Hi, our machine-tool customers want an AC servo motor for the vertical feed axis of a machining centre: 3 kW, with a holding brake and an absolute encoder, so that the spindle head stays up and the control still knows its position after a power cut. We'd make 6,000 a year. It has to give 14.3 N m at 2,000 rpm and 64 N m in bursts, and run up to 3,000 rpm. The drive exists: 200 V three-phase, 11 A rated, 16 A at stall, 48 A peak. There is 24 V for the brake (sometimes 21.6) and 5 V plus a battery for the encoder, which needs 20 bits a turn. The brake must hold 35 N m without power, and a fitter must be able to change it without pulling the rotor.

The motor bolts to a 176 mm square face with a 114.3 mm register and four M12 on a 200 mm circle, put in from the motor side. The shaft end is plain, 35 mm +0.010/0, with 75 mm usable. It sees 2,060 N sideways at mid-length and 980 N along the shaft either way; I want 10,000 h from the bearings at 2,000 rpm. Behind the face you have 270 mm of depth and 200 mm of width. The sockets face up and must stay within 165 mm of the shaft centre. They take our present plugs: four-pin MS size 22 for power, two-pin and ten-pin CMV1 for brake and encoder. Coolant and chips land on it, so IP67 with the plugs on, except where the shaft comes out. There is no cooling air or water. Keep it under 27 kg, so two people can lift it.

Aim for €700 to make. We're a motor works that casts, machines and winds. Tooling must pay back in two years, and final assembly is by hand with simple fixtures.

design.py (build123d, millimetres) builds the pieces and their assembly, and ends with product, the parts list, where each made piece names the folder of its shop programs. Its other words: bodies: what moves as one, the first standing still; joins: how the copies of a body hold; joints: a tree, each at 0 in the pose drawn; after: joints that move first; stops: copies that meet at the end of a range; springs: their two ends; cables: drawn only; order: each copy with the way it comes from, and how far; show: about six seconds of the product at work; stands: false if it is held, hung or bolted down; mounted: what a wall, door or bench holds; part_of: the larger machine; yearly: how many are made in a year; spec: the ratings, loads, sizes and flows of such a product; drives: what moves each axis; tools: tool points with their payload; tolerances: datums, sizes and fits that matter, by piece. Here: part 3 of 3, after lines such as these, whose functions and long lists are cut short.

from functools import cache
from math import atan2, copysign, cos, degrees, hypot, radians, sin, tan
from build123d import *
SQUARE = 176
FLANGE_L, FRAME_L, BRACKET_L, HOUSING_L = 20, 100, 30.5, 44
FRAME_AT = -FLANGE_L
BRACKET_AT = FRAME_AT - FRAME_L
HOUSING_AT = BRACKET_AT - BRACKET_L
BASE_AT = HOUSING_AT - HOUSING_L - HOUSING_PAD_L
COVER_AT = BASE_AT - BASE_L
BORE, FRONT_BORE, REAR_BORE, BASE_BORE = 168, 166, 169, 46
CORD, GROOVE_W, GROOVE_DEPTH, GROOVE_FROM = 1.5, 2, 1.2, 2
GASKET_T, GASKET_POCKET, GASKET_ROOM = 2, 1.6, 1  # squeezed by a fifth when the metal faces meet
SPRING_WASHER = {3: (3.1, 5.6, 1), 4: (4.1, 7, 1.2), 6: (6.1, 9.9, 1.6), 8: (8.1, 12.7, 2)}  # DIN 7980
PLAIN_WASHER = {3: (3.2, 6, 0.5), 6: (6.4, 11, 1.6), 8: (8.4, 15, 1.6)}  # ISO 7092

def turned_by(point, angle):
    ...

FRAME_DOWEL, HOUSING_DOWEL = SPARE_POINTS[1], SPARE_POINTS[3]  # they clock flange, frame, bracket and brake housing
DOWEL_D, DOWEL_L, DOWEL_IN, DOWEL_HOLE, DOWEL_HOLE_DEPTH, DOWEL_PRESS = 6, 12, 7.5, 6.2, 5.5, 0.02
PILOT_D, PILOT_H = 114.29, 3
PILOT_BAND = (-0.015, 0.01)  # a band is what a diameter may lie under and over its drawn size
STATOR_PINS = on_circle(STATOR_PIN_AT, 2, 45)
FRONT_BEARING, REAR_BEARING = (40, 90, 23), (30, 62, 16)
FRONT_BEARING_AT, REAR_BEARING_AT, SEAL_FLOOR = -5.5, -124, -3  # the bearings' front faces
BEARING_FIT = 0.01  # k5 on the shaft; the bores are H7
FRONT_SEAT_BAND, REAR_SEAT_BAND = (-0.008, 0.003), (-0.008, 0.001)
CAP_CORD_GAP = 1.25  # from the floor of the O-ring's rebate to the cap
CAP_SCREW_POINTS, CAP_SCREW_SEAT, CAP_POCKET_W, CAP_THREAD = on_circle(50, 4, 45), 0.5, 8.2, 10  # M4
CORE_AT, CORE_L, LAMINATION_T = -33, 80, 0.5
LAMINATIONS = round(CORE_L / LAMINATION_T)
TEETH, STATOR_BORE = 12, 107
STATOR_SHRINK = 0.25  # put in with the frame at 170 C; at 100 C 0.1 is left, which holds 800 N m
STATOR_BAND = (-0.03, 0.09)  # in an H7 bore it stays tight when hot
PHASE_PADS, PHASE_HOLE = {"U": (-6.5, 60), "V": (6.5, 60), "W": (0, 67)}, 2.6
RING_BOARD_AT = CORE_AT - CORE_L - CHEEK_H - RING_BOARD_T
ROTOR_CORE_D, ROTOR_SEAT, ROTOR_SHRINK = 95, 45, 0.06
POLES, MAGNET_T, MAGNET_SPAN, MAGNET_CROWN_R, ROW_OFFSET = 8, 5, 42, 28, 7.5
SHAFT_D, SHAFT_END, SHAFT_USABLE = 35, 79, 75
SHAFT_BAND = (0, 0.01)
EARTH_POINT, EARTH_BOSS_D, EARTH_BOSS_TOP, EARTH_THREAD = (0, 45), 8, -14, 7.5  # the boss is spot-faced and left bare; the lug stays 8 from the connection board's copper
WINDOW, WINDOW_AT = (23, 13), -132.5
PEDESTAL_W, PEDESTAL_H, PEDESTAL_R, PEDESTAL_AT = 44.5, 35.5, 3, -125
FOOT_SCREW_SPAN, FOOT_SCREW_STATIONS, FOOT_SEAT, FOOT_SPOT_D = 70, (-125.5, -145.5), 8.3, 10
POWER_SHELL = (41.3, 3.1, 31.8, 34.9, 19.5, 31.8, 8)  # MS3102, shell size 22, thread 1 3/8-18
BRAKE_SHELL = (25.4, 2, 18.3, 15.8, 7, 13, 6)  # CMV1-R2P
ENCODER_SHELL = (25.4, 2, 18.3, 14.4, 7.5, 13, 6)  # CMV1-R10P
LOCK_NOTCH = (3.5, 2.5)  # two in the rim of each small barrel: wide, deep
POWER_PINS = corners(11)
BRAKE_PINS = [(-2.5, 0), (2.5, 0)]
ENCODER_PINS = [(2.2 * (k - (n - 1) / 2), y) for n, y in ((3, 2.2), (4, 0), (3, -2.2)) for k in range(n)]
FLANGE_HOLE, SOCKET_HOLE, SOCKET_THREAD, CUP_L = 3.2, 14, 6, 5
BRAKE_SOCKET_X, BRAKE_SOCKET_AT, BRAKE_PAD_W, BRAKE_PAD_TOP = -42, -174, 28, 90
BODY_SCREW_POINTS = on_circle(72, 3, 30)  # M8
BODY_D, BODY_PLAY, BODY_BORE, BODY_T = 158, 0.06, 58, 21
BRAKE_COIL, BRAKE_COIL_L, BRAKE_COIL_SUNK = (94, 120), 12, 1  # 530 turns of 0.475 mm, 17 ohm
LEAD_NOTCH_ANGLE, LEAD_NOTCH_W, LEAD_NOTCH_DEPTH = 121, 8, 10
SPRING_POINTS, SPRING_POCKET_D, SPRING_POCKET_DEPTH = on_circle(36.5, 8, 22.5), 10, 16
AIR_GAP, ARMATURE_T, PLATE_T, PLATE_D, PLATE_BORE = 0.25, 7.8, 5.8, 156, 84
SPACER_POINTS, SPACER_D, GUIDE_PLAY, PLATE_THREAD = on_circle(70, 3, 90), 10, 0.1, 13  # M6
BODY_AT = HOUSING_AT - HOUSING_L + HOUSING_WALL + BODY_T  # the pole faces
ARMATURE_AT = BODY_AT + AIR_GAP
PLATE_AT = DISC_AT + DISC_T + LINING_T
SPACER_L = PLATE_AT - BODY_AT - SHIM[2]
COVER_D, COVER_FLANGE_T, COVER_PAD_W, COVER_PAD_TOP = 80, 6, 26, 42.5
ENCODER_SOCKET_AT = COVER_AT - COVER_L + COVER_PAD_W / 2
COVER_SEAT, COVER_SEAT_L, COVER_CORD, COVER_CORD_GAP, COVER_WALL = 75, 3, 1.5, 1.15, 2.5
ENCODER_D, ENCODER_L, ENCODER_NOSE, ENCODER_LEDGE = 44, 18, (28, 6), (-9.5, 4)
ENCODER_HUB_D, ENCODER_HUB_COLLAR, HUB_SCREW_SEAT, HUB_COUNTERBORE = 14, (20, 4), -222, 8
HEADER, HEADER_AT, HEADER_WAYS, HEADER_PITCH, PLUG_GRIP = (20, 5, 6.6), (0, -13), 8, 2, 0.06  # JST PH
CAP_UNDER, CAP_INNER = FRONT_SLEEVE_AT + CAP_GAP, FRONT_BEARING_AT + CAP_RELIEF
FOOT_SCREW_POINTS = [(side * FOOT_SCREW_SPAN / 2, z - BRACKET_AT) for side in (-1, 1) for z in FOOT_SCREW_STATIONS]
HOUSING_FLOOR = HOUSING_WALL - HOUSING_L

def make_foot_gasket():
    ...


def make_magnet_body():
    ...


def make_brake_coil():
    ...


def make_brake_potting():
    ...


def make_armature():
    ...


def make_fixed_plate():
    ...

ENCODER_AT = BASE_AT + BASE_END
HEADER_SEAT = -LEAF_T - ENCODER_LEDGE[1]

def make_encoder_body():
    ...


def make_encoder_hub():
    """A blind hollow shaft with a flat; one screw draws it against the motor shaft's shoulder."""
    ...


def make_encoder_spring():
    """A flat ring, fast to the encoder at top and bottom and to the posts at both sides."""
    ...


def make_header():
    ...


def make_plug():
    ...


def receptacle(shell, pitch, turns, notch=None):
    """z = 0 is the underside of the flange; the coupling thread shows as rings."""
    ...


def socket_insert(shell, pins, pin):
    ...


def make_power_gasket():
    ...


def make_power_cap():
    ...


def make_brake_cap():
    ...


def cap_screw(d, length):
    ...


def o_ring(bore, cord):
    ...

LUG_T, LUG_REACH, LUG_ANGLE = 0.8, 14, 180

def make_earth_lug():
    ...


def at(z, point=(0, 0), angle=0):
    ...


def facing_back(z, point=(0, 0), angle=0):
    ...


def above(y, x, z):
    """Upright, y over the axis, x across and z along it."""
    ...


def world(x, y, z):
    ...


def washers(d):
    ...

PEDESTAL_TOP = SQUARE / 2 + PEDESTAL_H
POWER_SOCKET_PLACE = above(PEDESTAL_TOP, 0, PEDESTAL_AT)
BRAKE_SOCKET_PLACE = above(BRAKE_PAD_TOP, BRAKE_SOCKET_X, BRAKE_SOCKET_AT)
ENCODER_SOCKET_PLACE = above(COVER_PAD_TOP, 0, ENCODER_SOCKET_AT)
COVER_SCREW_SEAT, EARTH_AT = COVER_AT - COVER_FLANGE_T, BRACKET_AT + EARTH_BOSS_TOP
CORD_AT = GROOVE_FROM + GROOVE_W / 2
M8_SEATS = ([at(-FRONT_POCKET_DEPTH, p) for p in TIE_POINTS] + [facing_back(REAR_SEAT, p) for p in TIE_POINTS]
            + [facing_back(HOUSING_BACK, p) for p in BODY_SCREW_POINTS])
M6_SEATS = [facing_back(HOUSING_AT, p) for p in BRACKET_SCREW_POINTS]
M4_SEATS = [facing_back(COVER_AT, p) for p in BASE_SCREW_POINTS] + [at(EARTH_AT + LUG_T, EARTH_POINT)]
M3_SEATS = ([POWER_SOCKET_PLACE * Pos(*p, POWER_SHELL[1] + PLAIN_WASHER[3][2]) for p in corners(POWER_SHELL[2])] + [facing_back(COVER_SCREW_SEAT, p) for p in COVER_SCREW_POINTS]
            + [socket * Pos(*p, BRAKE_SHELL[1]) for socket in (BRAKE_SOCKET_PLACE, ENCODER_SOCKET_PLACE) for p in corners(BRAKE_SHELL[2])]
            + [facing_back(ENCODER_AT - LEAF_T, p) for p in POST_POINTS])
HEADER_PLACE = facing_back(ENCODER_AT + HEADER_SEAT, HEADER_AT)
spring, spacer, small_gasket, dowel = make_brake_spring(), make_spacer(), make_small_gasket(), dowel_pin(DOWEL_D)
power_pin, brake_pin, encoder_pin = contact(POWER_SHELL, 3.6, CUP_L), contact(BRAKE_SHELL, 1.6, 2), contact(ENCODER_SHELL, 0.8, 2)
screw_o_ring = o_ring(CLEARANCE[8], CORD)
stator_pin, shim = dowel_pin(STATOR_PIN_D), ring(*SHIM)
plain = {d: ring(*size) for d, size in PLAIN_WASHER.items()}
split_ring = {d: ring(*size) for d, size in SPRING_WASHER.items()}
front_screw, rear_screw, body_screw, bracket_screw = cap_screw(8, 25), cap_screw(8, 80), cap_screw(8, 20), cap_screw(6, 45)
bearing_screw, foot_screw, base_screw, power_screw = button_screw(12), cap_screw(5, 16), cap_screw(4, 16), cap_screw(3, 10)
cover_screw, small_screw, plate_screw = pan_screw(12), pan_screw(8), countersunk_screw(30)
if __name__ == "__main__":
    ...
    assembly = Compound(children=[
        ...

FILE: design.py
        at(BODY_AT) * make_magnet_body(),  # Magnet body-1
        at(BODY_AT) * make_brake_coil(),  # Brake coil-1
        at(BODY_AT) * make_brake_potting(),  # Brake potting-1
        *[at(BODY_AT - SPRING_POCKET_DEPTH, p) * spring for p in SPRING_POINTS],  # Brake spring
        at(ARMATURE_AT) * make_armature(),  # Armature-1
        *[at(BODY_AT, p) * spacer for p in SPACER_POINTS],  # Spacer
        *[at(BODY_AT + SPACER_L, p) * shim for p in SPACER_POINTS],  # Shim
        at(PLATE_AT) * make_fixed_plate(),  # Fixed plate-1
        at(ENCODER_AT) * make_encoder_body(),  # Encoder body-1
        at(ENCODER_AT) * make_encoder_hub(),  # Encoder hub-1
        at(ENCODER_AT) * make_encoder_spring(),  # Encoder spring-1
        HEADER_PLACE * make_header(),  # Board header-1
        HEADER_PLACE * Pos(0, 0, 1.5) * make_plug(),  # Harness plug-1
        at(EARTH_AT, EARTH_POINT, LUG_ANGLE) * make_earth_lug(),  # Earth lug-1
        POWER_SOCKET_PLACE * receptacle(POWER_SHELL, 1.4, 11),  # Power receptacle-1
        POWER_SOCKET_PLACE * socket_insert(POWER_SHELL, POWER_PINS, power_pin),  # Power insert-1
        *[POWER_SOCKET_PLACE * Pos(*p) * power_pin for p in POWER_PINS],  # Power contact
        BRAKE_SOCKET_PLACE * receptacle(BRAKE_SHELL, 0.8, 4, LOCK_NOTCH),  # Brake receptacle-1
        BRAKE_SOCKET_PLACE * socket_insert(BRAKE_SHELL, BRAKE_PINS, brake_pin),  # Brake insert-1
        *[BRAKE_SOCKET_PLACE * Pos(*p) * brake_pin for p in BRAKE_PINS],  # Brake contact
        ENCODER_SOCKET_PLACE * receptacle(ENCODER_SHELL, 0.8, 4, LOCK_NOTCH),  # Encoder receptacle-1
        ENCODER_SOCKET_PLACE * socket_insert(ENCODER_SHELL, ENCODER_PINS, encoder_pin),  # Encoder insert-1
        *[ENCODER_SOCKET_PLACE * Pos(*p) * encoder_pin for p in ENCODER_PINS],  # Encoder contact
        POWER_SOCKET_PLACE * Pos(0, 0, POWER_SHELL[1] + POWER_SHELL[4]) * make_power_cap(),  # Power cap-1
        BRAKE_SOCKET_PLACE * Pos(0, 0, BRAKE_SHELL[1] + BRAKE_SHELL[4]) * make_brake_cap(),  # Brake cap-1
        above(SQUARE / 2, 0, PEDESTAL_AT) * make_foot_gasket(),  # Foot gasket-1
        POWER_SOCKET_PLACE * Pos(0, 0, -GASKET_POCKET) * make_power_gasket(),  # Power gasket-1
        *[socket * Pos(0, 0, -GASKET_POCKET) * small_gasket for socket in (BRAKE_SOCKET_PLACE, ENCODER_SOCKET_PLACE)],  # Small gasket
        at(FRAME_AT - CORD_AT) * o_ring(FRONT_BORE - 2 * CORD, CORD),  # Flange O-ring-1
        at(BRACKET_AT + CORD_AT) * o_ring(REAR_BORE - 2 * CORD, CORD),  # Frame O-ring-1
        at(HOUSING_AT - CORD_AT) * o_ring(BORE - 2 * CORD, CORD),  # Bracket O-ring-1
        at(BASE_AT + CORD_AT) * o_ring(BASE_BORE - 2 * CORD, CORD),  # Base O-ring-1
        at(COVER_AT - COVER_CORD_GAP / 2) * o_ring(COVER_SEAT, COVER_CORD),  # Cover O-ring-1
        *[seat * Pos(0, 0, -DOWEL_IN) * dowel for seat in (at(FRAME_AT, FRAME_DOWEL), facing_back(BRACKET_AT, FRAME_DOWEL), facing_back(HOUSING_AT, HOUSING_DOWEL))],  # Dowel
        *[at(CORE_AT - DOWEL_L / 2, p) * stator_pin for p in STATOR_PINS],  # Stator pin
        *[at(HOUSING_AT + HOUSING_FLOOR - GROOVE_DEPTH / 2, p) * screw_o_ring for p in BODY_SCREW_POINTS],  # Screw O-ring
        at(CAP_UNDER - CAP_CORD_GAP / 2) * o_ring(FRONT_BEARING[1], COVER_CORD),  # Cap O-ring-1
        *[seat * plain[8] for seat in M8_SEATS],  # Washer M8
        *[seat * Pos(0, 0, PLAIN_WASHER[8][2]) * split_ring[8] for seat in M8_SEATS],  # Spring washer M8
        *[seat * Pos(0, 0, washers(8)) * front_screw for seat in M8_SEATS[:4]],  # Flange screw
        *[seat * Pos(0, 0, washers(8)) * rear_screw for seat in M8_SEATS[4:8]],  # Housing screw
        *[seat * Pos(0, 0, washers(8)) * body_screw for seat in M8_SEATS[8:]],  # Magnet body screw
        *[seat * plain[6] for seat in M6_SEATS],  # Washer M6
        *[seat * Pos(0, 0, PLAIN_WASHER[6][2]) * split_ring[6] for seat in M6_SEATS],  # Spring washer M6
        *[seat * Pos(0, 0, washers(6)) * bracket_screw for seat in M6_SEATS],  # Bracket screw
        *[at(CAP_SCREW_SEAT, p) * bearing_screw for p in CAP_SCREW_POINTS],  # Bearing cap screw
        *[at(PLATE_AT + PLATE_T - 0.08, p) * plate_screw for p in SPACER_POINTS],  # Plate screw
        *[above(SQUARE / 2 + FOOT_SEAT, x, z + BRACKET_AT) * foot_screw for x, z in FOOT_SCREW_POINTS],  # Pedestal screw
        *[seat * split_ring[4] for seat in M4_SEATS],  # Spring washer M4
        *[seat * Pos(0, 0, SPRING_WASHER[4][2]) * base_screw for seat in M4_SEATS[:2]],  # Base screw
        M4_SEATS[2] * Pos(0, 0, SPRING_WASHER[4][2]) * cap_screw(4, 8),  # Earth screw-1
        *[seat * Pos(0, 0, -PLAIN_WASHER[3][2]) * plain[3] for seat in M3_SEATS[:4]],  # Washer M3
        *[seat * split_ring[3] for seat in M3_SEATS],  # Spring washer M3
        *[seat * Pos(0, 0, SPRING_WASHER[3][2]) * power_screw for seat in M3_SEATS[:4]],  # Power receptacle screw
        *[seat * Pos(0, 0, SPRING_WASHER[3][2]) * cover_screw for seat in M3_SEATS[4:8]],  # Cover screw
        *[seat * Pos(0, 0, SPRING_WASHER[3][2]) * small_screw for seat in M3_SEATS[8:16]],  # Receptacle screw
        *[seat * Pos(0, 0, SPRING_WASHER[3][2]) * small_screw for seat in M3_SEATS[16:]],  # Encoder screw
        facing_back(HUB_SCREW_SEAT) * cap_screw(4, 16),  # Hub screw-1
    ])


# ================================================================ the product
def copies(name, last, first=1):
    return [f"{name}-{k}" for k in range(first, last + 1)]


def fit(d, z, size):
    """A diameter about the piece's axis, and its band or ISO class."""
    return {"at": [0, 0, z], "d": d, "size": size}


def made(name, material, finish, **more):
    return {name: {"folder": name.lower().replace(" ", "_"), "material": material, "finish": finish, **more}}


def bought(name, what, finish=None, **more):
    return {name: {"bought": what, **({"finish": finish} if finish else {}), **more}}


def put(names, way, travel, **more):
    return {"put": [names] if isinstance(names, str) else names, "from": way, "travel": travel, **more}

def in_place(names, how):
    return {"put": [names] if isinstance(names, str) else names, "in_place": how}


def lead(d, finish, *points):
    """A wire through points (x, y, z) about the axis; a fourth item is its heading there."""
    return {"d": d, "finish": finish, "through": [["stator", world(*p[:3]), *([[h[2], h[0], h[1]] for h in p[3:]])] for p in points]}


BLACK, FRONT, BACK, UP = "#232327 paint", [1, 0, 0], [-1, 0, 0], [0, 0, 1]
POWER_UNIT = "receptacle CE05-2A22-22P, 4 pins, 46 A 500 V, IP67 when mated"
BRAKE_UNIT, ENCODER_UNIT = "receptacle CMV1-R2P, 2 pins, 10 A, IP67 when mated", "receptacle CMV1-R10P, 10 pins, 3 A, IP67 when mated"
STACK, INSULATORS, COILS, MAGNETS = copies("Lamination", LAMINATIONS), copies("Tooth insulator", 2 * TEETH), copies("Coil", TEETH), copies("Rotor magnet", 2 * POLES)
ENCODER = "absolute encoder 20 bit, 5 V 0.1 A, RS-485, turn count on battery to 6000 rpm, own bearings, steel can, 10 mm hollow shaft, leaf spring mount"
PAPERS, SLOT_POTTING, PUTTY = copies("Slot paper", 2 * TEETH), copies("Slot potting", TEETH), copies("Balancing putty", 2)
SPRINGS = copies("Brake spring", len(SPRING_POINTS))
POWER_PARTS = ["Power receptacle-1", "Power insert-1", *copies("Power contact", 4)]
BRAKE_PARTS = ["Brake receptacle-1", "Brake insert-1", *copies("Brake contact", 2)]
ENCODER_PARTS = ["Encoder receptacle-1", "Encoder insert-1", *copies("Encoder contact", 10)]


def screwed(screws, way, travel, size, first=1, plain=False):
    kinds = ([f"Washer M{size}"] if plain or size >= 6 else []) + [f"Spring washer M{size}"]
    return [*(put(copies(kind, first + len(screws) - 1, first), way, 15) for kind in kinds), put(screws, way, travel)]


def power_lead(pin, finish, start, reach):
    """It lies in a loop behind the connection board, so that the receptacle can be lifted out and soldered."""
    u, v = pin
    way, window = (1 if v > 0 else -1), WINDOW_AT + u / 2
    loop = window - 4.5
    return lead(3, finish, *start, (way * reach, 64, loop, (0, 1, 0)), (way * 16.5, 74.5, loop + 2, (-way, 0, 0.2)), (v, SQUARE / 2 - 2.5, window - 0.5, (0, 1, 0.05)),
                (v, PEDESTAL_TOP - POWER_SHELL[6] - CUP_L, PEDESTAL_AT + u, (0, 1, 0)))


def phase_lead(phase, pin, finish):
    way, loop = (1 if pin[1] > 0 else -1), WINDOW_AT + pin[0] / 2 - 4.5
    return power_lead(pin, finish, [(*PHASE_PADS[phase], RING_BOARD_AT, (0.4 * way, -0.3, -0.85)), (way * 18, 54, loop, (way, 0, 0))], 28)


def earth_lead(pin):
    barrel = (EARTH_POINT[0] - LUG_REACH, EARTH_POINT[1], EARTH_AT + 2.2, (-1, 0, -0.2))
    return power_lead(pin, "green plastic", [barrel], 30)


def brake_lead(pin):
    """It leaves the coil by the notch and lies in a loop between magnet body and housing."""
    u, v = pin
    way, z, gap = (1 if u > 0 else -1), BRAKE_SOCKET_AT, BODY_D / 2 + 2
    route = [((BRAKE_COIL[1] / 2, 1.2, z), (1, 0, 0)), ((gap - 5, 1.2, z), (1, 0, 0)), ((gap - 0.3, 6.2, z), (0, 1, 0)), ((gap - 0.8, 11.5, z + 6), (0, 0, 1)),
             ((gap, 6.5, z + 12), (0, -1, 0)), ((gap, 1.5, z + 7.5), (0, 0, -1))]
    points = [(*turned_by((r, way * side), LEAD_NOTCH_ANGLE), at_z, (*turned_by((a, way * b), LEAD_NOTCH_ANGLE), c)) for (r, side, at_z), (a, b, c) in route]
    return lead(1.3, "yellow plastic", *points, (BRAKE_SOCKET_X + v, BRAKE_PAD_TOP - BRAKE_SHELL[6] - 2, z + u, (0, 1, 0)))


def encoder_lead(way, pin, finish):
    """It is folded once, so that the cover lifts far enough to reach the plug."""
    u, v = pin
    x, y, out = HEADER_AT[0] + HEADER_PITCH * (way - (HEADER_WAYS - 1) / 2), HEADER_AT[1], ENCODER_AT + HEADER_SEAT - HEADER[2] - 1.5
    return lead(0.9, finish, (x, y, out, (0, 0, -1)), (x, y - 3.5, out - 3.5, (0, -1, 0)), (x, y - 13, out - 3.5, (0, -1, 0)), (x, y - 16.5, out - 7, (0, 0, -1)),
                (x, y - 13, out - 10.5, (0, 1, 0)), (x, ENCODER_D / 2 - 4, out - 10.5, (0, 1, 0)), (v, COVER_PAD_TOP - ENCODER_SHELL[6] - 2, ENCODER_SOCKET_AT + u, (0, 1, 0)))


product = {
    "name": "AC servo motor 3 kW with brake and absolute encoder",
    "yearly": 6000,
    "part_of": "machining centre",
    "stands": False,
    "mounted": ["Front flange-1"],
    "pieces": {
        **made("Front flange", "aluminium A380", BLACK),
        **made("Front sleeve", "mild steel S235", "steel"),
        **made("Rear sleeve", "mild steel S235", "steel"),
        **made("Frame", "aluminium 6063-T6", BLACK),
        **made("Rear bracket", "aluminium A380", BLACK),
        **made("Brake housing", "aluminium A380", BLACK),
        **made("Encoder base", "aluminium A380", BLACK),
        **made("Encoder cover", "aluminium A380", BLACK),
        **made("Power pedestal", "aluminium A380", BLACK),
        **made("Label", "PET", "white plastic"),
        **made("Lamination", "electrical steel M400-50A", "steel"),  # the strip comes insulated on both faces with bonding varnish
        **made("Tooth insulator", "PBT-GF30 V0", "black plastic"),
        **made("Connection board", "FR4", "green plastic"),
        **made("Shaft", "steel C45", "steel"),
        **made("Rotor core", "mild steel S235", "steel"),
        **made("Magnet cage", "PBT-GF30", "black plastic"),
        **made("Bearing cap", "aluminium A380", "aluminium"),
        **made("Brake hub", "sintered steel", "steel"),
        **made("Brake disc", "mild steel S235", "steel"),
        **made("Brake lining", "bakelite", "#5a4632 plastic"),  # phenolic friction compound
        **made("Magnet body", "mild steel S235", "zinc steel"),
        **made("Brake spring", "spring steel", "blackened steel"),
        **made("Armature", "mild steel S235", "steel"),
        **made("Fixed plate", "mild steel S235", "steel"),
        **made("Spacer", "free-cutting steel 11SMnPb30", "steel"),
        **made("Power cap", "LDPE", "#d8232a plastic", flexible=True),
        **made("Brake cap", "LDPE", "#d8232a plastic", flexible=True),
        **made("Foot gasket", "rubber NBR", "black rubber"),
        **made("Power gasket", "rubber NBR", "black rubber"),
        **made("Small gasket", "rubber NBR", "black rubber"),
        **bought("Coil", "enamelled copper wire 0.9 mm class F, motor winding of 100 turns, 0.65 ohm", "copper", material="copper", grams=135),
        **bought("Front potting", "epoxy potting resin class F, 125 g", "white plastic", material="resin", grams=125),
        **bought("Rear potting", "epoxy potting resin class F, 110 g", "white plastic", material="resin", grams=110),
        **bought("Slot potting", "epoxy potting resin class F, 11 g", "white plastic", material="resin", grams=11),
        **bought("Slot paper", "aramid insulating paper 0.25 mm, class H, 85 x 48", "#e6dcb4 plastic", grams=1),
        **bought("Balancing putty", "epoxy balancing putty, 2.3 g/cm3", "#c8501e plastic", material="resin", grams=0.9),
        **bought("Rotor magnet", "NdFeB N42UH motor magnet, arc 39 x 35 x 5", "nickel", grams=42),
        **bought("Rotor band", "glass-fibre banding tape 33 x 0.25", "#c9bd8a plastic", grams=5),
        **bought("Front bearing inner ring", "ball bearing 6308-2RS C3, 40 x 90 x 23", "steel", grams=185),
        **bought("Front bearing outer ring", "ball bearing 6308-2RS C3, 40 x 90 x 23", "steel", grams=450),
        **bought("Rear bearing inner ring", "ball bearing 6206-2RS C3, 30 x 62 x 16", "steel", grams=60),
        **bought("Rear bearing outer ring", "ball bearing 6206-2RS C3, 30 x 62 x 16", "steel", grams=140),
        **bought("Bearing circlip", "circlip DIN 471 40 x 1.75", "blackened steel", material="spring steel", grams=6, flexible=True),
        **bought("Hub circlip", "circlip DIN 471 25 x 1.2", "blackened steel", material="spring steel", grams=2, flexible=True),
        **bought("Wave spring", "wave spring washer 61 x 51 x 0.5, 4 waves, free height 5, 190 N at 3", "blackened steel", material="spring steel", grams=4, flexible=True),
        **bought("Shaft seal", "radial lip seal 40 x 55 x 5 FKM", "black rubber", material="rubber FKM", grams=11),
        **bought("Dust seal", "radial lip seal 20 x 35 x 7 FKM", "black rubber", material="rubber FKM", grams=8),
        **bought("Key", "parallel key DIN 6885 A 8 x 7 x 18", "steel", material="steel C45", grams=7),
        **bought("Brake coil", "self-bonding copper wire 0.475 mm, brake coil 24 V 34 W", "copper", material="copper", grams=285),
        **bought("Brake potting", "epoxy potting resin class F, 35 g", "black plastic", material="resin", grams=35),
        **bought("Encoder body", ENCODER, "zinc steel", grams=65),
        **bought("Encoder hub", ENCODER, "steel", grams=25),
        **bought("Encoder spring", ENCODER, "steel", grams=2),
        **bought("Board header", ENCODER, "white plastic", grams=0.6),
        **bought("Harness plug", "plug JST PHR-8, keyed", "white plastic", grams=0.4),
        **bought("Earth lug", "ring terminal M4, 4 mm2", "zinc steel", material="copper", grams=1.5),
        **bought("Power receptacle", POWER_UNIT, "#2e2e30 paint", material="aluminium 6061-T6", grams=30),
        **bought("Power insert", POWER_UNIT, "black plastic", material="bakelite", grams=12),
        **bought("Power contact", POWER_UNIT, "silver", material="brass C360", grams=2.5),
        **bought("Brake receptacle", BRAKE_UNIT, "nickel", material="zinc", grams=12),
        **bought("Brake insert", BRAKE_UNIT, "black plastic", material="PBT-GF30 V0", grams=1),
        **bought("Brake contact", BRAKE_UNIT, "gold", material="brass C360", grams=0.3),
        **bought("Encoder receptacle", ENCODER_UNIT, "nickel", material="zinc", grams=12),
        **bought("Encoder insert", ENCODER_UNIT, "black plastic", material="PBT-GF30 V0", grams=1),
        **bought("Encoder contact", ENCODER_UNIT, "gold", material="brass C360", grams=0.05),
        **bought("Flange O-ring", "ORING 163x1.5"),
        **bought("Frame O-ring", "ORING 166x1.5"),
        **bought("Bracket O-ring", "ORING 165x1.5"),
        **bought("Base O-ring", "ORING 43x1.5"),
        **bought("Cover O-ring", "ORING 75x1.5"),
        **bought("Screw O-ring", "ORING 9x1.5"),
        **bought("Cap O-ring", "ORING 90x1.5"),
        **bought("Shim", "precision shim ring 6 x 10 x 0.3", "steel", material="steel DC01", grams=0.12),
        **bought("Dowel", "ISO2338 6x12"),
        **bought("Stator pin", "ISO2338 4x12"),
        **{f"Washer M{d}": {"bought": f"washer ISO 7092 M{d}", "finish": "zinc steel", "material": "mild steel S235"} for d in PLAIN_WASHER},
        **{f"Spring washer M{d}": {"bought": f"spring lock washer DIN 7980 M{d}", "finish": "zinc steel", "material": "spring steel"} for d in SPRING_WASHER},
        # Bearing cap, plate, pedestal and hub screws have a patch of thread locker in place of a spring washer
        **bought("Flange screw", "ISO4762 M8x25", "zinc steel"),
        **bought("Housing screw", "ISO4762 M8x80", "zinc steel"),
        **bought("Magnet body screw", "ISO4762 M8x20", "zinc steel"),
        **bought("Bracket screw", "ISO4762 M6x45", "zinc steel"),
        **bought("Bearing cap screw", "ISO7380 M4x12", "zinc steel"),
        **bought("Plate screw", "ISO10642 M6x30", "blackened steel"),
        **bought("Pedestal screw", "ISO4762 M5x16", "blackened steel"),
        **bought("Base screw", "ISO4762 M4x16", "zinc steel"),
        **bought("Earth screw", "ISO4762 M4x8", "zinc steel"),
        **bought("Power receptacle screw", "ISO4762 M3x10", "zinc steel"),
        **bought("Cover screw", "ISO7045 M3x12", "zinc steel"),
        **bought("Receptacle screw", "ISO7045 M3x8", "zinc steel"),
        **bought("Encoder screw", "ISO7045 M3x8", "zinc steel"),
        **bought("Hub screw", "ISO4762 M4x16", "zinc steel"),
    },
    "tolerances": {
        "Shaft": {"features": [fit(SHAFT_D, SHAFT_END - SHAFT_USABLE / 2, SHAFT_BAND),
                               fit(FRONT_BEARING[0] + BEARING_FIT, FRONT_BEARING_AT - FRONT_BEARING[2] / 2, FRONT_SEAT_BAND),
                               fit(REAR_BEARING[0] + BEARING_FIT, REAR_BEARING_AT - REAR_BEARING[2] / 2, REAR_SEAT_BAND)]},
        "Front flange": {"features": [fit(PILOT_D, PILOT_H / 2, PILOT_BAND)]},
        "Front sleeve": {"features": [fit(FRONT_BEARING[1], FRONT_BEARING_AT - FRONT_BEARING[2] / 2, "H7")]},
        "Rear sleeve": {"features": [fit(REAR_BEARING[1], REAR_BEARING_AT - BRACKET_AT - REAR_BEARING[2] / 2, "H7")]},
        "Rotor core": {"features": [fit(ROTOR_SEAT, CORE_L / 2, "H7")]},
        "Frame": {"features": [fit(BORE, -FRAME_L / 2, "H7")]},
        "Lamination": {"features": [fit(BORE + STATOR_SHRINK, LAMINATION_T / 2, STATOR_BAND)]},
    },
    "bodies": {
        "stator": ["Front flange-1"],
        "rotor": ["Shaft-1", "Rotor core-1", "Magnet cage-1", *PUTTY, *MAGNETS, *copies("Rotor band", 2), "Front bearing inner ring-1", "Rear bearing inner ring-1", "Bearing circlip-1",
                  "Key-1", "Brake hub-1", "Hub circlip-1", "Brake disc-1", "Brake lining-1", "Encoder hub-1", "Hub screw-1"],
        "armature": ["Armature-1"],
    },
    "joins": [
        *[[a, b, "glue"] for a, b in zip(STACK, STACK[1:])],  # bonding varnish, baked
        *[[sheet, "Frame-1", "press"] for sheet in STACK],  # shrunk in
        *[[wire, "Connection board-1", "solder"] for wire in COILS],
        *[[wire, former, "linked"] for wire, former in zip(2 * COILS, INSULATORS)],
        ["Front potting-1", STACK[0], "glue"], ["Rear potting-1", STACK[-1], "glue"],
        *[[resin, STACK[LAMINATIONS // 2], "glue"] for resin in SLOT_POTTING],
        *[[sheet, SLOT_POTTING[k % TEETH - k // TEETH], "glue"] for k, sheet in enumerate(PAPERS)],
        ["Front flange-1", "Front sleeve-1", "overmould"], ["Rear bracket-1", "Rear sleeve-1", "overmould"],
        ["Rotor core-1", "Shaft-1", "press"], ["Brake hub-1", "Shaft-1", "press"], ["Magnet cage-1", "Rotor core-1", "snap"],
        *[[plug, "Rotor core-1", "glue"] for plug in PUTTY],
        *[[pole, "Rotor core-1", "glue"] for pole in MAGNETS],
        *[[f"Rotor band-{k // POLES + 1}", pole, "glue"] for k, pole in enumerate(MAGNETS)],
        ["Front bearing inner ring-1", "Shaft-1", "press"], ["Rear bearing inner ring-1", "Shaft-1", "press"],
        ["Bearing circlip-1", "Shaft-1", "snap"], ["Hub circlip-1", "Shaft-1", "snap"],
        ["Shaft seal-1", "Bearing cap-1", "press"], ["Dust seal-1", "Encoder base-1", "press"],
        ["Brake lining-1", "Brake disc-1", "overmould"],
        ["Brake potting-1", "Magnet body-1", "glue"], ["Brake coil-1", "Brake potting-1", "glue"],
        ["Harness plug-1", "Board header-1", "press"],  # the plug's friction lock
        ["Dowel-1", "Frame-1", "press"], ["Dowel-2", "Frame-1", "press"], ["Dowel-3", "Rear bracket-1", "press"],
        ["Stator pin-1", "Frame-1", "press"], ["Stator pin-2", "Frame-1", "press"],
        ["Power cap-1", "Power receptacle-1", "press"], ["Brake cap-1", "Brake receptacle-1", "press"],
        ["Label-1", "Frame-1", "glue"],
    ],
    "joints": [
        {"name": "brake", "type": "slide", "on": "stator", "moves": "armature", "at": world(0, 0, ARMATURE_AT), "axis": BACK, "range": [0, AIR_GAP]},
        {"name": "shaft", "type": "hinge", "on": "stator", "moves": "rotor", "at": world(0, 0, FRONT_BEARING_AT - FRONT_BEARING[2] / 2), "axis": FRONT, "after": {"brake": AIR_GAP}},
    ],
    "stops": [{"joint": "brake", "at": 0, "between": ["Armature-1", "Brake lining-1"]}, {"joint": "brake", "at": AIR_GAP, "between": ["Armature-1", "Magnet body-1"]}],
    "springs": [{"copy": name, "from": ["stator", world(*p, BODY_AT - SPRING_POCKET_DEPTH)], "to": ["armature", world(*p, ARMATURE_AT)]} for name, p in zip(SPRINGS, SPRING_POINTS)],
    "drives": [
        {"joint": "shaft", "by": ["Coil-1", "Rotor magnet-1"], "rated": 14.3, "peak": 64, "speed": 18000, "brake": True},
    ],
    "tools": [{"on": "Shaft-1", "at": world(0, 0, SHAFT_END - SHAFT_USABLE / 2), "payload_kg": 210}],  # the 2060 N that the shaft may take across its end
    # Power: 200 V three-phase from the drive in the cabinet, 11 A rated, 16 A at stall, 48 A peak. Power contacts U, V, W, three 3.3 mm2
    #   PTFE leads, connection board, four coils of each phase in parallel, star point. The fourth contact earths the bracket by a lug on bare metal, and
    #   the other housings through their unpainted joint faces. Fuses and overload protection are the drive's.
    # Brake: 24 V 1.4 A from a supply of its own, either polarity. Brake contacts, two 0.34 mm2 leads, brake coil. The machine's stop
    #   button drops the drive's contactor and the brake's relay, which carries the varistor; the springs then close the brake.
    # Encoder: 5 V, 0.1 A at most, and the 3.6 V battery from the drive. Encoder contacts, eight leads (5 V, ground, battery, request pair, data pair,
    #   shield), keyed plug, the header of the encoder, which holds its optics, turn counter and overheating alarm.
    "cables": [
        phase_lead("U", POWER_PINS[3], "red plastic"), phase_lead("V", POWER_PINS[0], "white plastic"), phase_lead("W", POWER_PINS[1], "black plastic"),
        earth_lead(POWER_PINS[2]),
        *[brake_lead(pin) for pin in BRAKE_PINS],
        *[encoder_lead(way, pin, f"{colour} plastic") for way, (pin, colour) in enumerate(zip(
            sorted(ENCODER_PINS[:4] + ENCODER_PINS[6:], key=lambda p: p[1]), ["red", "black", "orange", "blue", "white", "green", "yellow", "grey"]))],
    ],
    "order": [
        {"group": "stator pack", "steps": [
            {"put": STACK[:1]}, *[put(sheet, BACK, 5) for sheet in STACK[1:]],
            put(INSULATORS[:TEETH], FRONT, 45), put(INSULATORS[TEETH:], BACK, 45),
            put(PAPERS, FRONT, 100), in_place(COILS, "wound"), put("Connection board-1", BACK, 10),  # papered and wound with the core opened, then closed
            in_place("Front potting-1", "poured"), in_place(SLOT_POTTING, "poured"), in_place("Rear potting-1", "poured")]},
        # Flange, bracket and lining are cast or moulded round the piece before them.
        {"group": "flange", "steps": [
            {"put": ["Front sleeve-1"]}, put("Front flange-1", FRONT, 30), put("Flange O-ring-1", BACK, 15),
            put(["Front bearing inner ring-1", "Front bearing outer ring-1"], FRONT, 35)]},
        # The magnets are bonded unmagnetised. The banded rotor is magnetised, and balanced in two planes to G2.5, 25 g mm in each.
        # The front bearing is pressed on by its inner ring, through the open flange.
        {"group": "rotor and flange", "steps": [
            {"put": ["Shaft-1"]}, put("Rotor core-1", BACK, 185), put("Magnet cage-1", BACK, 155),
            put(MAGNETS[:POLES], FRONT, 45), put(MAGNETS[POLES:], BACK, 45), in_place(copies("Rotor band", 2), "wound"),
            put(PUTTY[0], FRONT, 20), put(PUTTY[1], BACK, 20), put(["Rear bearing inner ring-1", "Rear bearing outer ring-1"], BACK, 95),
            put("@flange", FRONT, 115), put("Bearing circlip-1", FRONT, 90), put("Cap O-ring-1", FRONT, 90), put("Bearing cap-1", FRONT, 90), put(copies("Bearing cap screw", 4), FRONT, 20)]},
        {"group": "bracket", "steps": [
            {"put": ["Rear sleeve-1"]}, put("Rear bracket-1", BACK, 45), put("Dowel-3", BACK, 15), put("Frame O-ring-1", FRONT, 10), put("Bracket O-ring-1", BACK, 10),
            put("Wave spring-1", FRONT, 35), put("Earth lug-1", FRONT, 25), *screwed(["Earth screw-1"], FRONT, 30, 4, 3)]},
        {"group": "lined disc", "steps": [{"put": ["Brake disc-1"]}, put("Brake lining-1", FRONT, 10)]},
        {"group": "brake", "steps": [
            {"put": ["Magnet body-1"]}, put("Brake coil-1", FRONT, 20), in_place("Brake potting-1", "poured"), put(SPRINGS, FRONT, 20),
            put(copies("Spacer", 3), FRONT, 15), put("Armature-1", FRONT, 20), put("@lined disc", FRONT, 15), put(copies("Shim", 3), FRONT, 5),
            put("Fixed plate-1", FRONT, 10), put(copies("Plate screw", 3), FRONT, 35)]},
        # The brake is wired while its housing is open, and goes on with 24 V at its receptacle, so that the disc floats: the hub's nose
        # centres it, the spigot takes the housing, and the shaft is turned until the teeth slip in.
        {"group": "housed brake", "steps": [
            {"put": ["Brake housing-1"]}, put(copies("Screw O-ring", 3), FRONT, 45), put("@brake", FRONT, 45), *screwed(copies("Magnet body screw", 3), BACK, 25, 8, 9),
            put("Small gasket-1", UP, 10), put(BRAKE_PARTS, UP, 15), *screwed(copies("Receptacle screw", 4), UP, 15, 3, 9)]},
        {"group": "sealed base", "steps": [{"put": ["Encoder base-1"]}, put("Dust seal-1", FRONT, 10), put("Base O-ring-1", FRONT, 10), put("Cover O-ring-1", BACK, 10)]},
        {"group": "wired cover", "steps": [
            {"put": ["Encoder cover-1"]}, put("Small gasket-2", UP, 10), put(ENCODER_PARTS, UP, 15), *screwed(copies("Receptacle screw", 8, 5), UP, 15, 3, 13)]},
        # The frame goes back to the lathe with its stator, for its two end seats, before the dowels go in.
        {"put": ["Frame-1"]}, put(copies("Stator pin", 2), FRONT, 25), put("@stator pack", BACK, 110), put("Dowel-1", FRONT, 15), put("Dowel-2", BACK, 15),
        put("@rotor and flange", FRONT, 205), *screwed(copies("Flange screw", 4), FRONT, 35, 8),
        put("@bracket", BACK, 100), *screwed(copies("Bracket screw", 2), BACK, 50, 6),
        put("Key-1", UP, 10), put("Brake hub-1", BACK, 70), put("Hub circlip-1", BACK, 50),
        put("@housed brake", BACK, 70), *screwed(copies("Housing screw", 4), BACK, 85, 8, 5),
        put("@sealed base", BACK, 25), *screwed(copies("Base screw", 2), BACK, 20, 4),
        # direct current then pulls the rotor to its zero, which is stored in the encoder
        put(["Encoder body-1", "Encoder hub-1", "Encoder spring-1", "Board header-1"], BACK, 15), put("Hub screw-1", BACK, 30), *screwed(copies("Encoder screw", 2), BACK, 30, 3, 17),
        put("Harness plug-1", BACK, 10), put("@wired cover", BACK, 25), *screwed(copies("Cover screw", 4), BACK, 30, 3, 5),
        put("Foot gasket-1", UP, 10), put("Power pedestal-1", UP, 10), put(copies("Pedestal screw", 4), UP, 35),
        put("Power gasket-1", UP, 10), put(POWER_PARTS, UP, 20), *screwed(copies("Power receptacle screw", 4), UP, 25, 3, plain=True),
        put("Shaft seal-1", FRONT, 90), put("Label-1", [0, -1, 0], 10), put(["Power cap-1", "Brake cap-1"], UP, 20),
    ],
    "show": [
        {"move": {"brake": AIR_GAP}, "seconds": 0.4},
        {"move": {"shaft": 1080}, "seconds": 2.4},
        {"move": {"shaft": 720}, "seconds": 1.2},
        {"move": {"shaft": 0}, "seconds": 1.8},
        {"move": {"brake": 0}, "seconds": 0.4},
    ],
    "spec": {
        # IP67 holds with the three plugs mated and not at the shaft's passage; the 200 V come from the drive, not the mains
        "grams": 24000, "volts": 200, "watts": 3000, "ip": 67, "size": [318.5, 176, 235],
        "mates": [["Front flange-1", "PCD 200"]],
        "loads": [{"on": "Shaft-1", "newtons": 2060, "way": [0, 0, -1], "at": world(0, 0, SHAFT_END - SHAFT_USABLE / 2)},
                  {"on": "Shaft-1", "newtons": 980, "way": BACK, "at": world(0, 0, SHAFT_END)}, {"joint": "shaft", "newton_metres": 64}],
    },
}
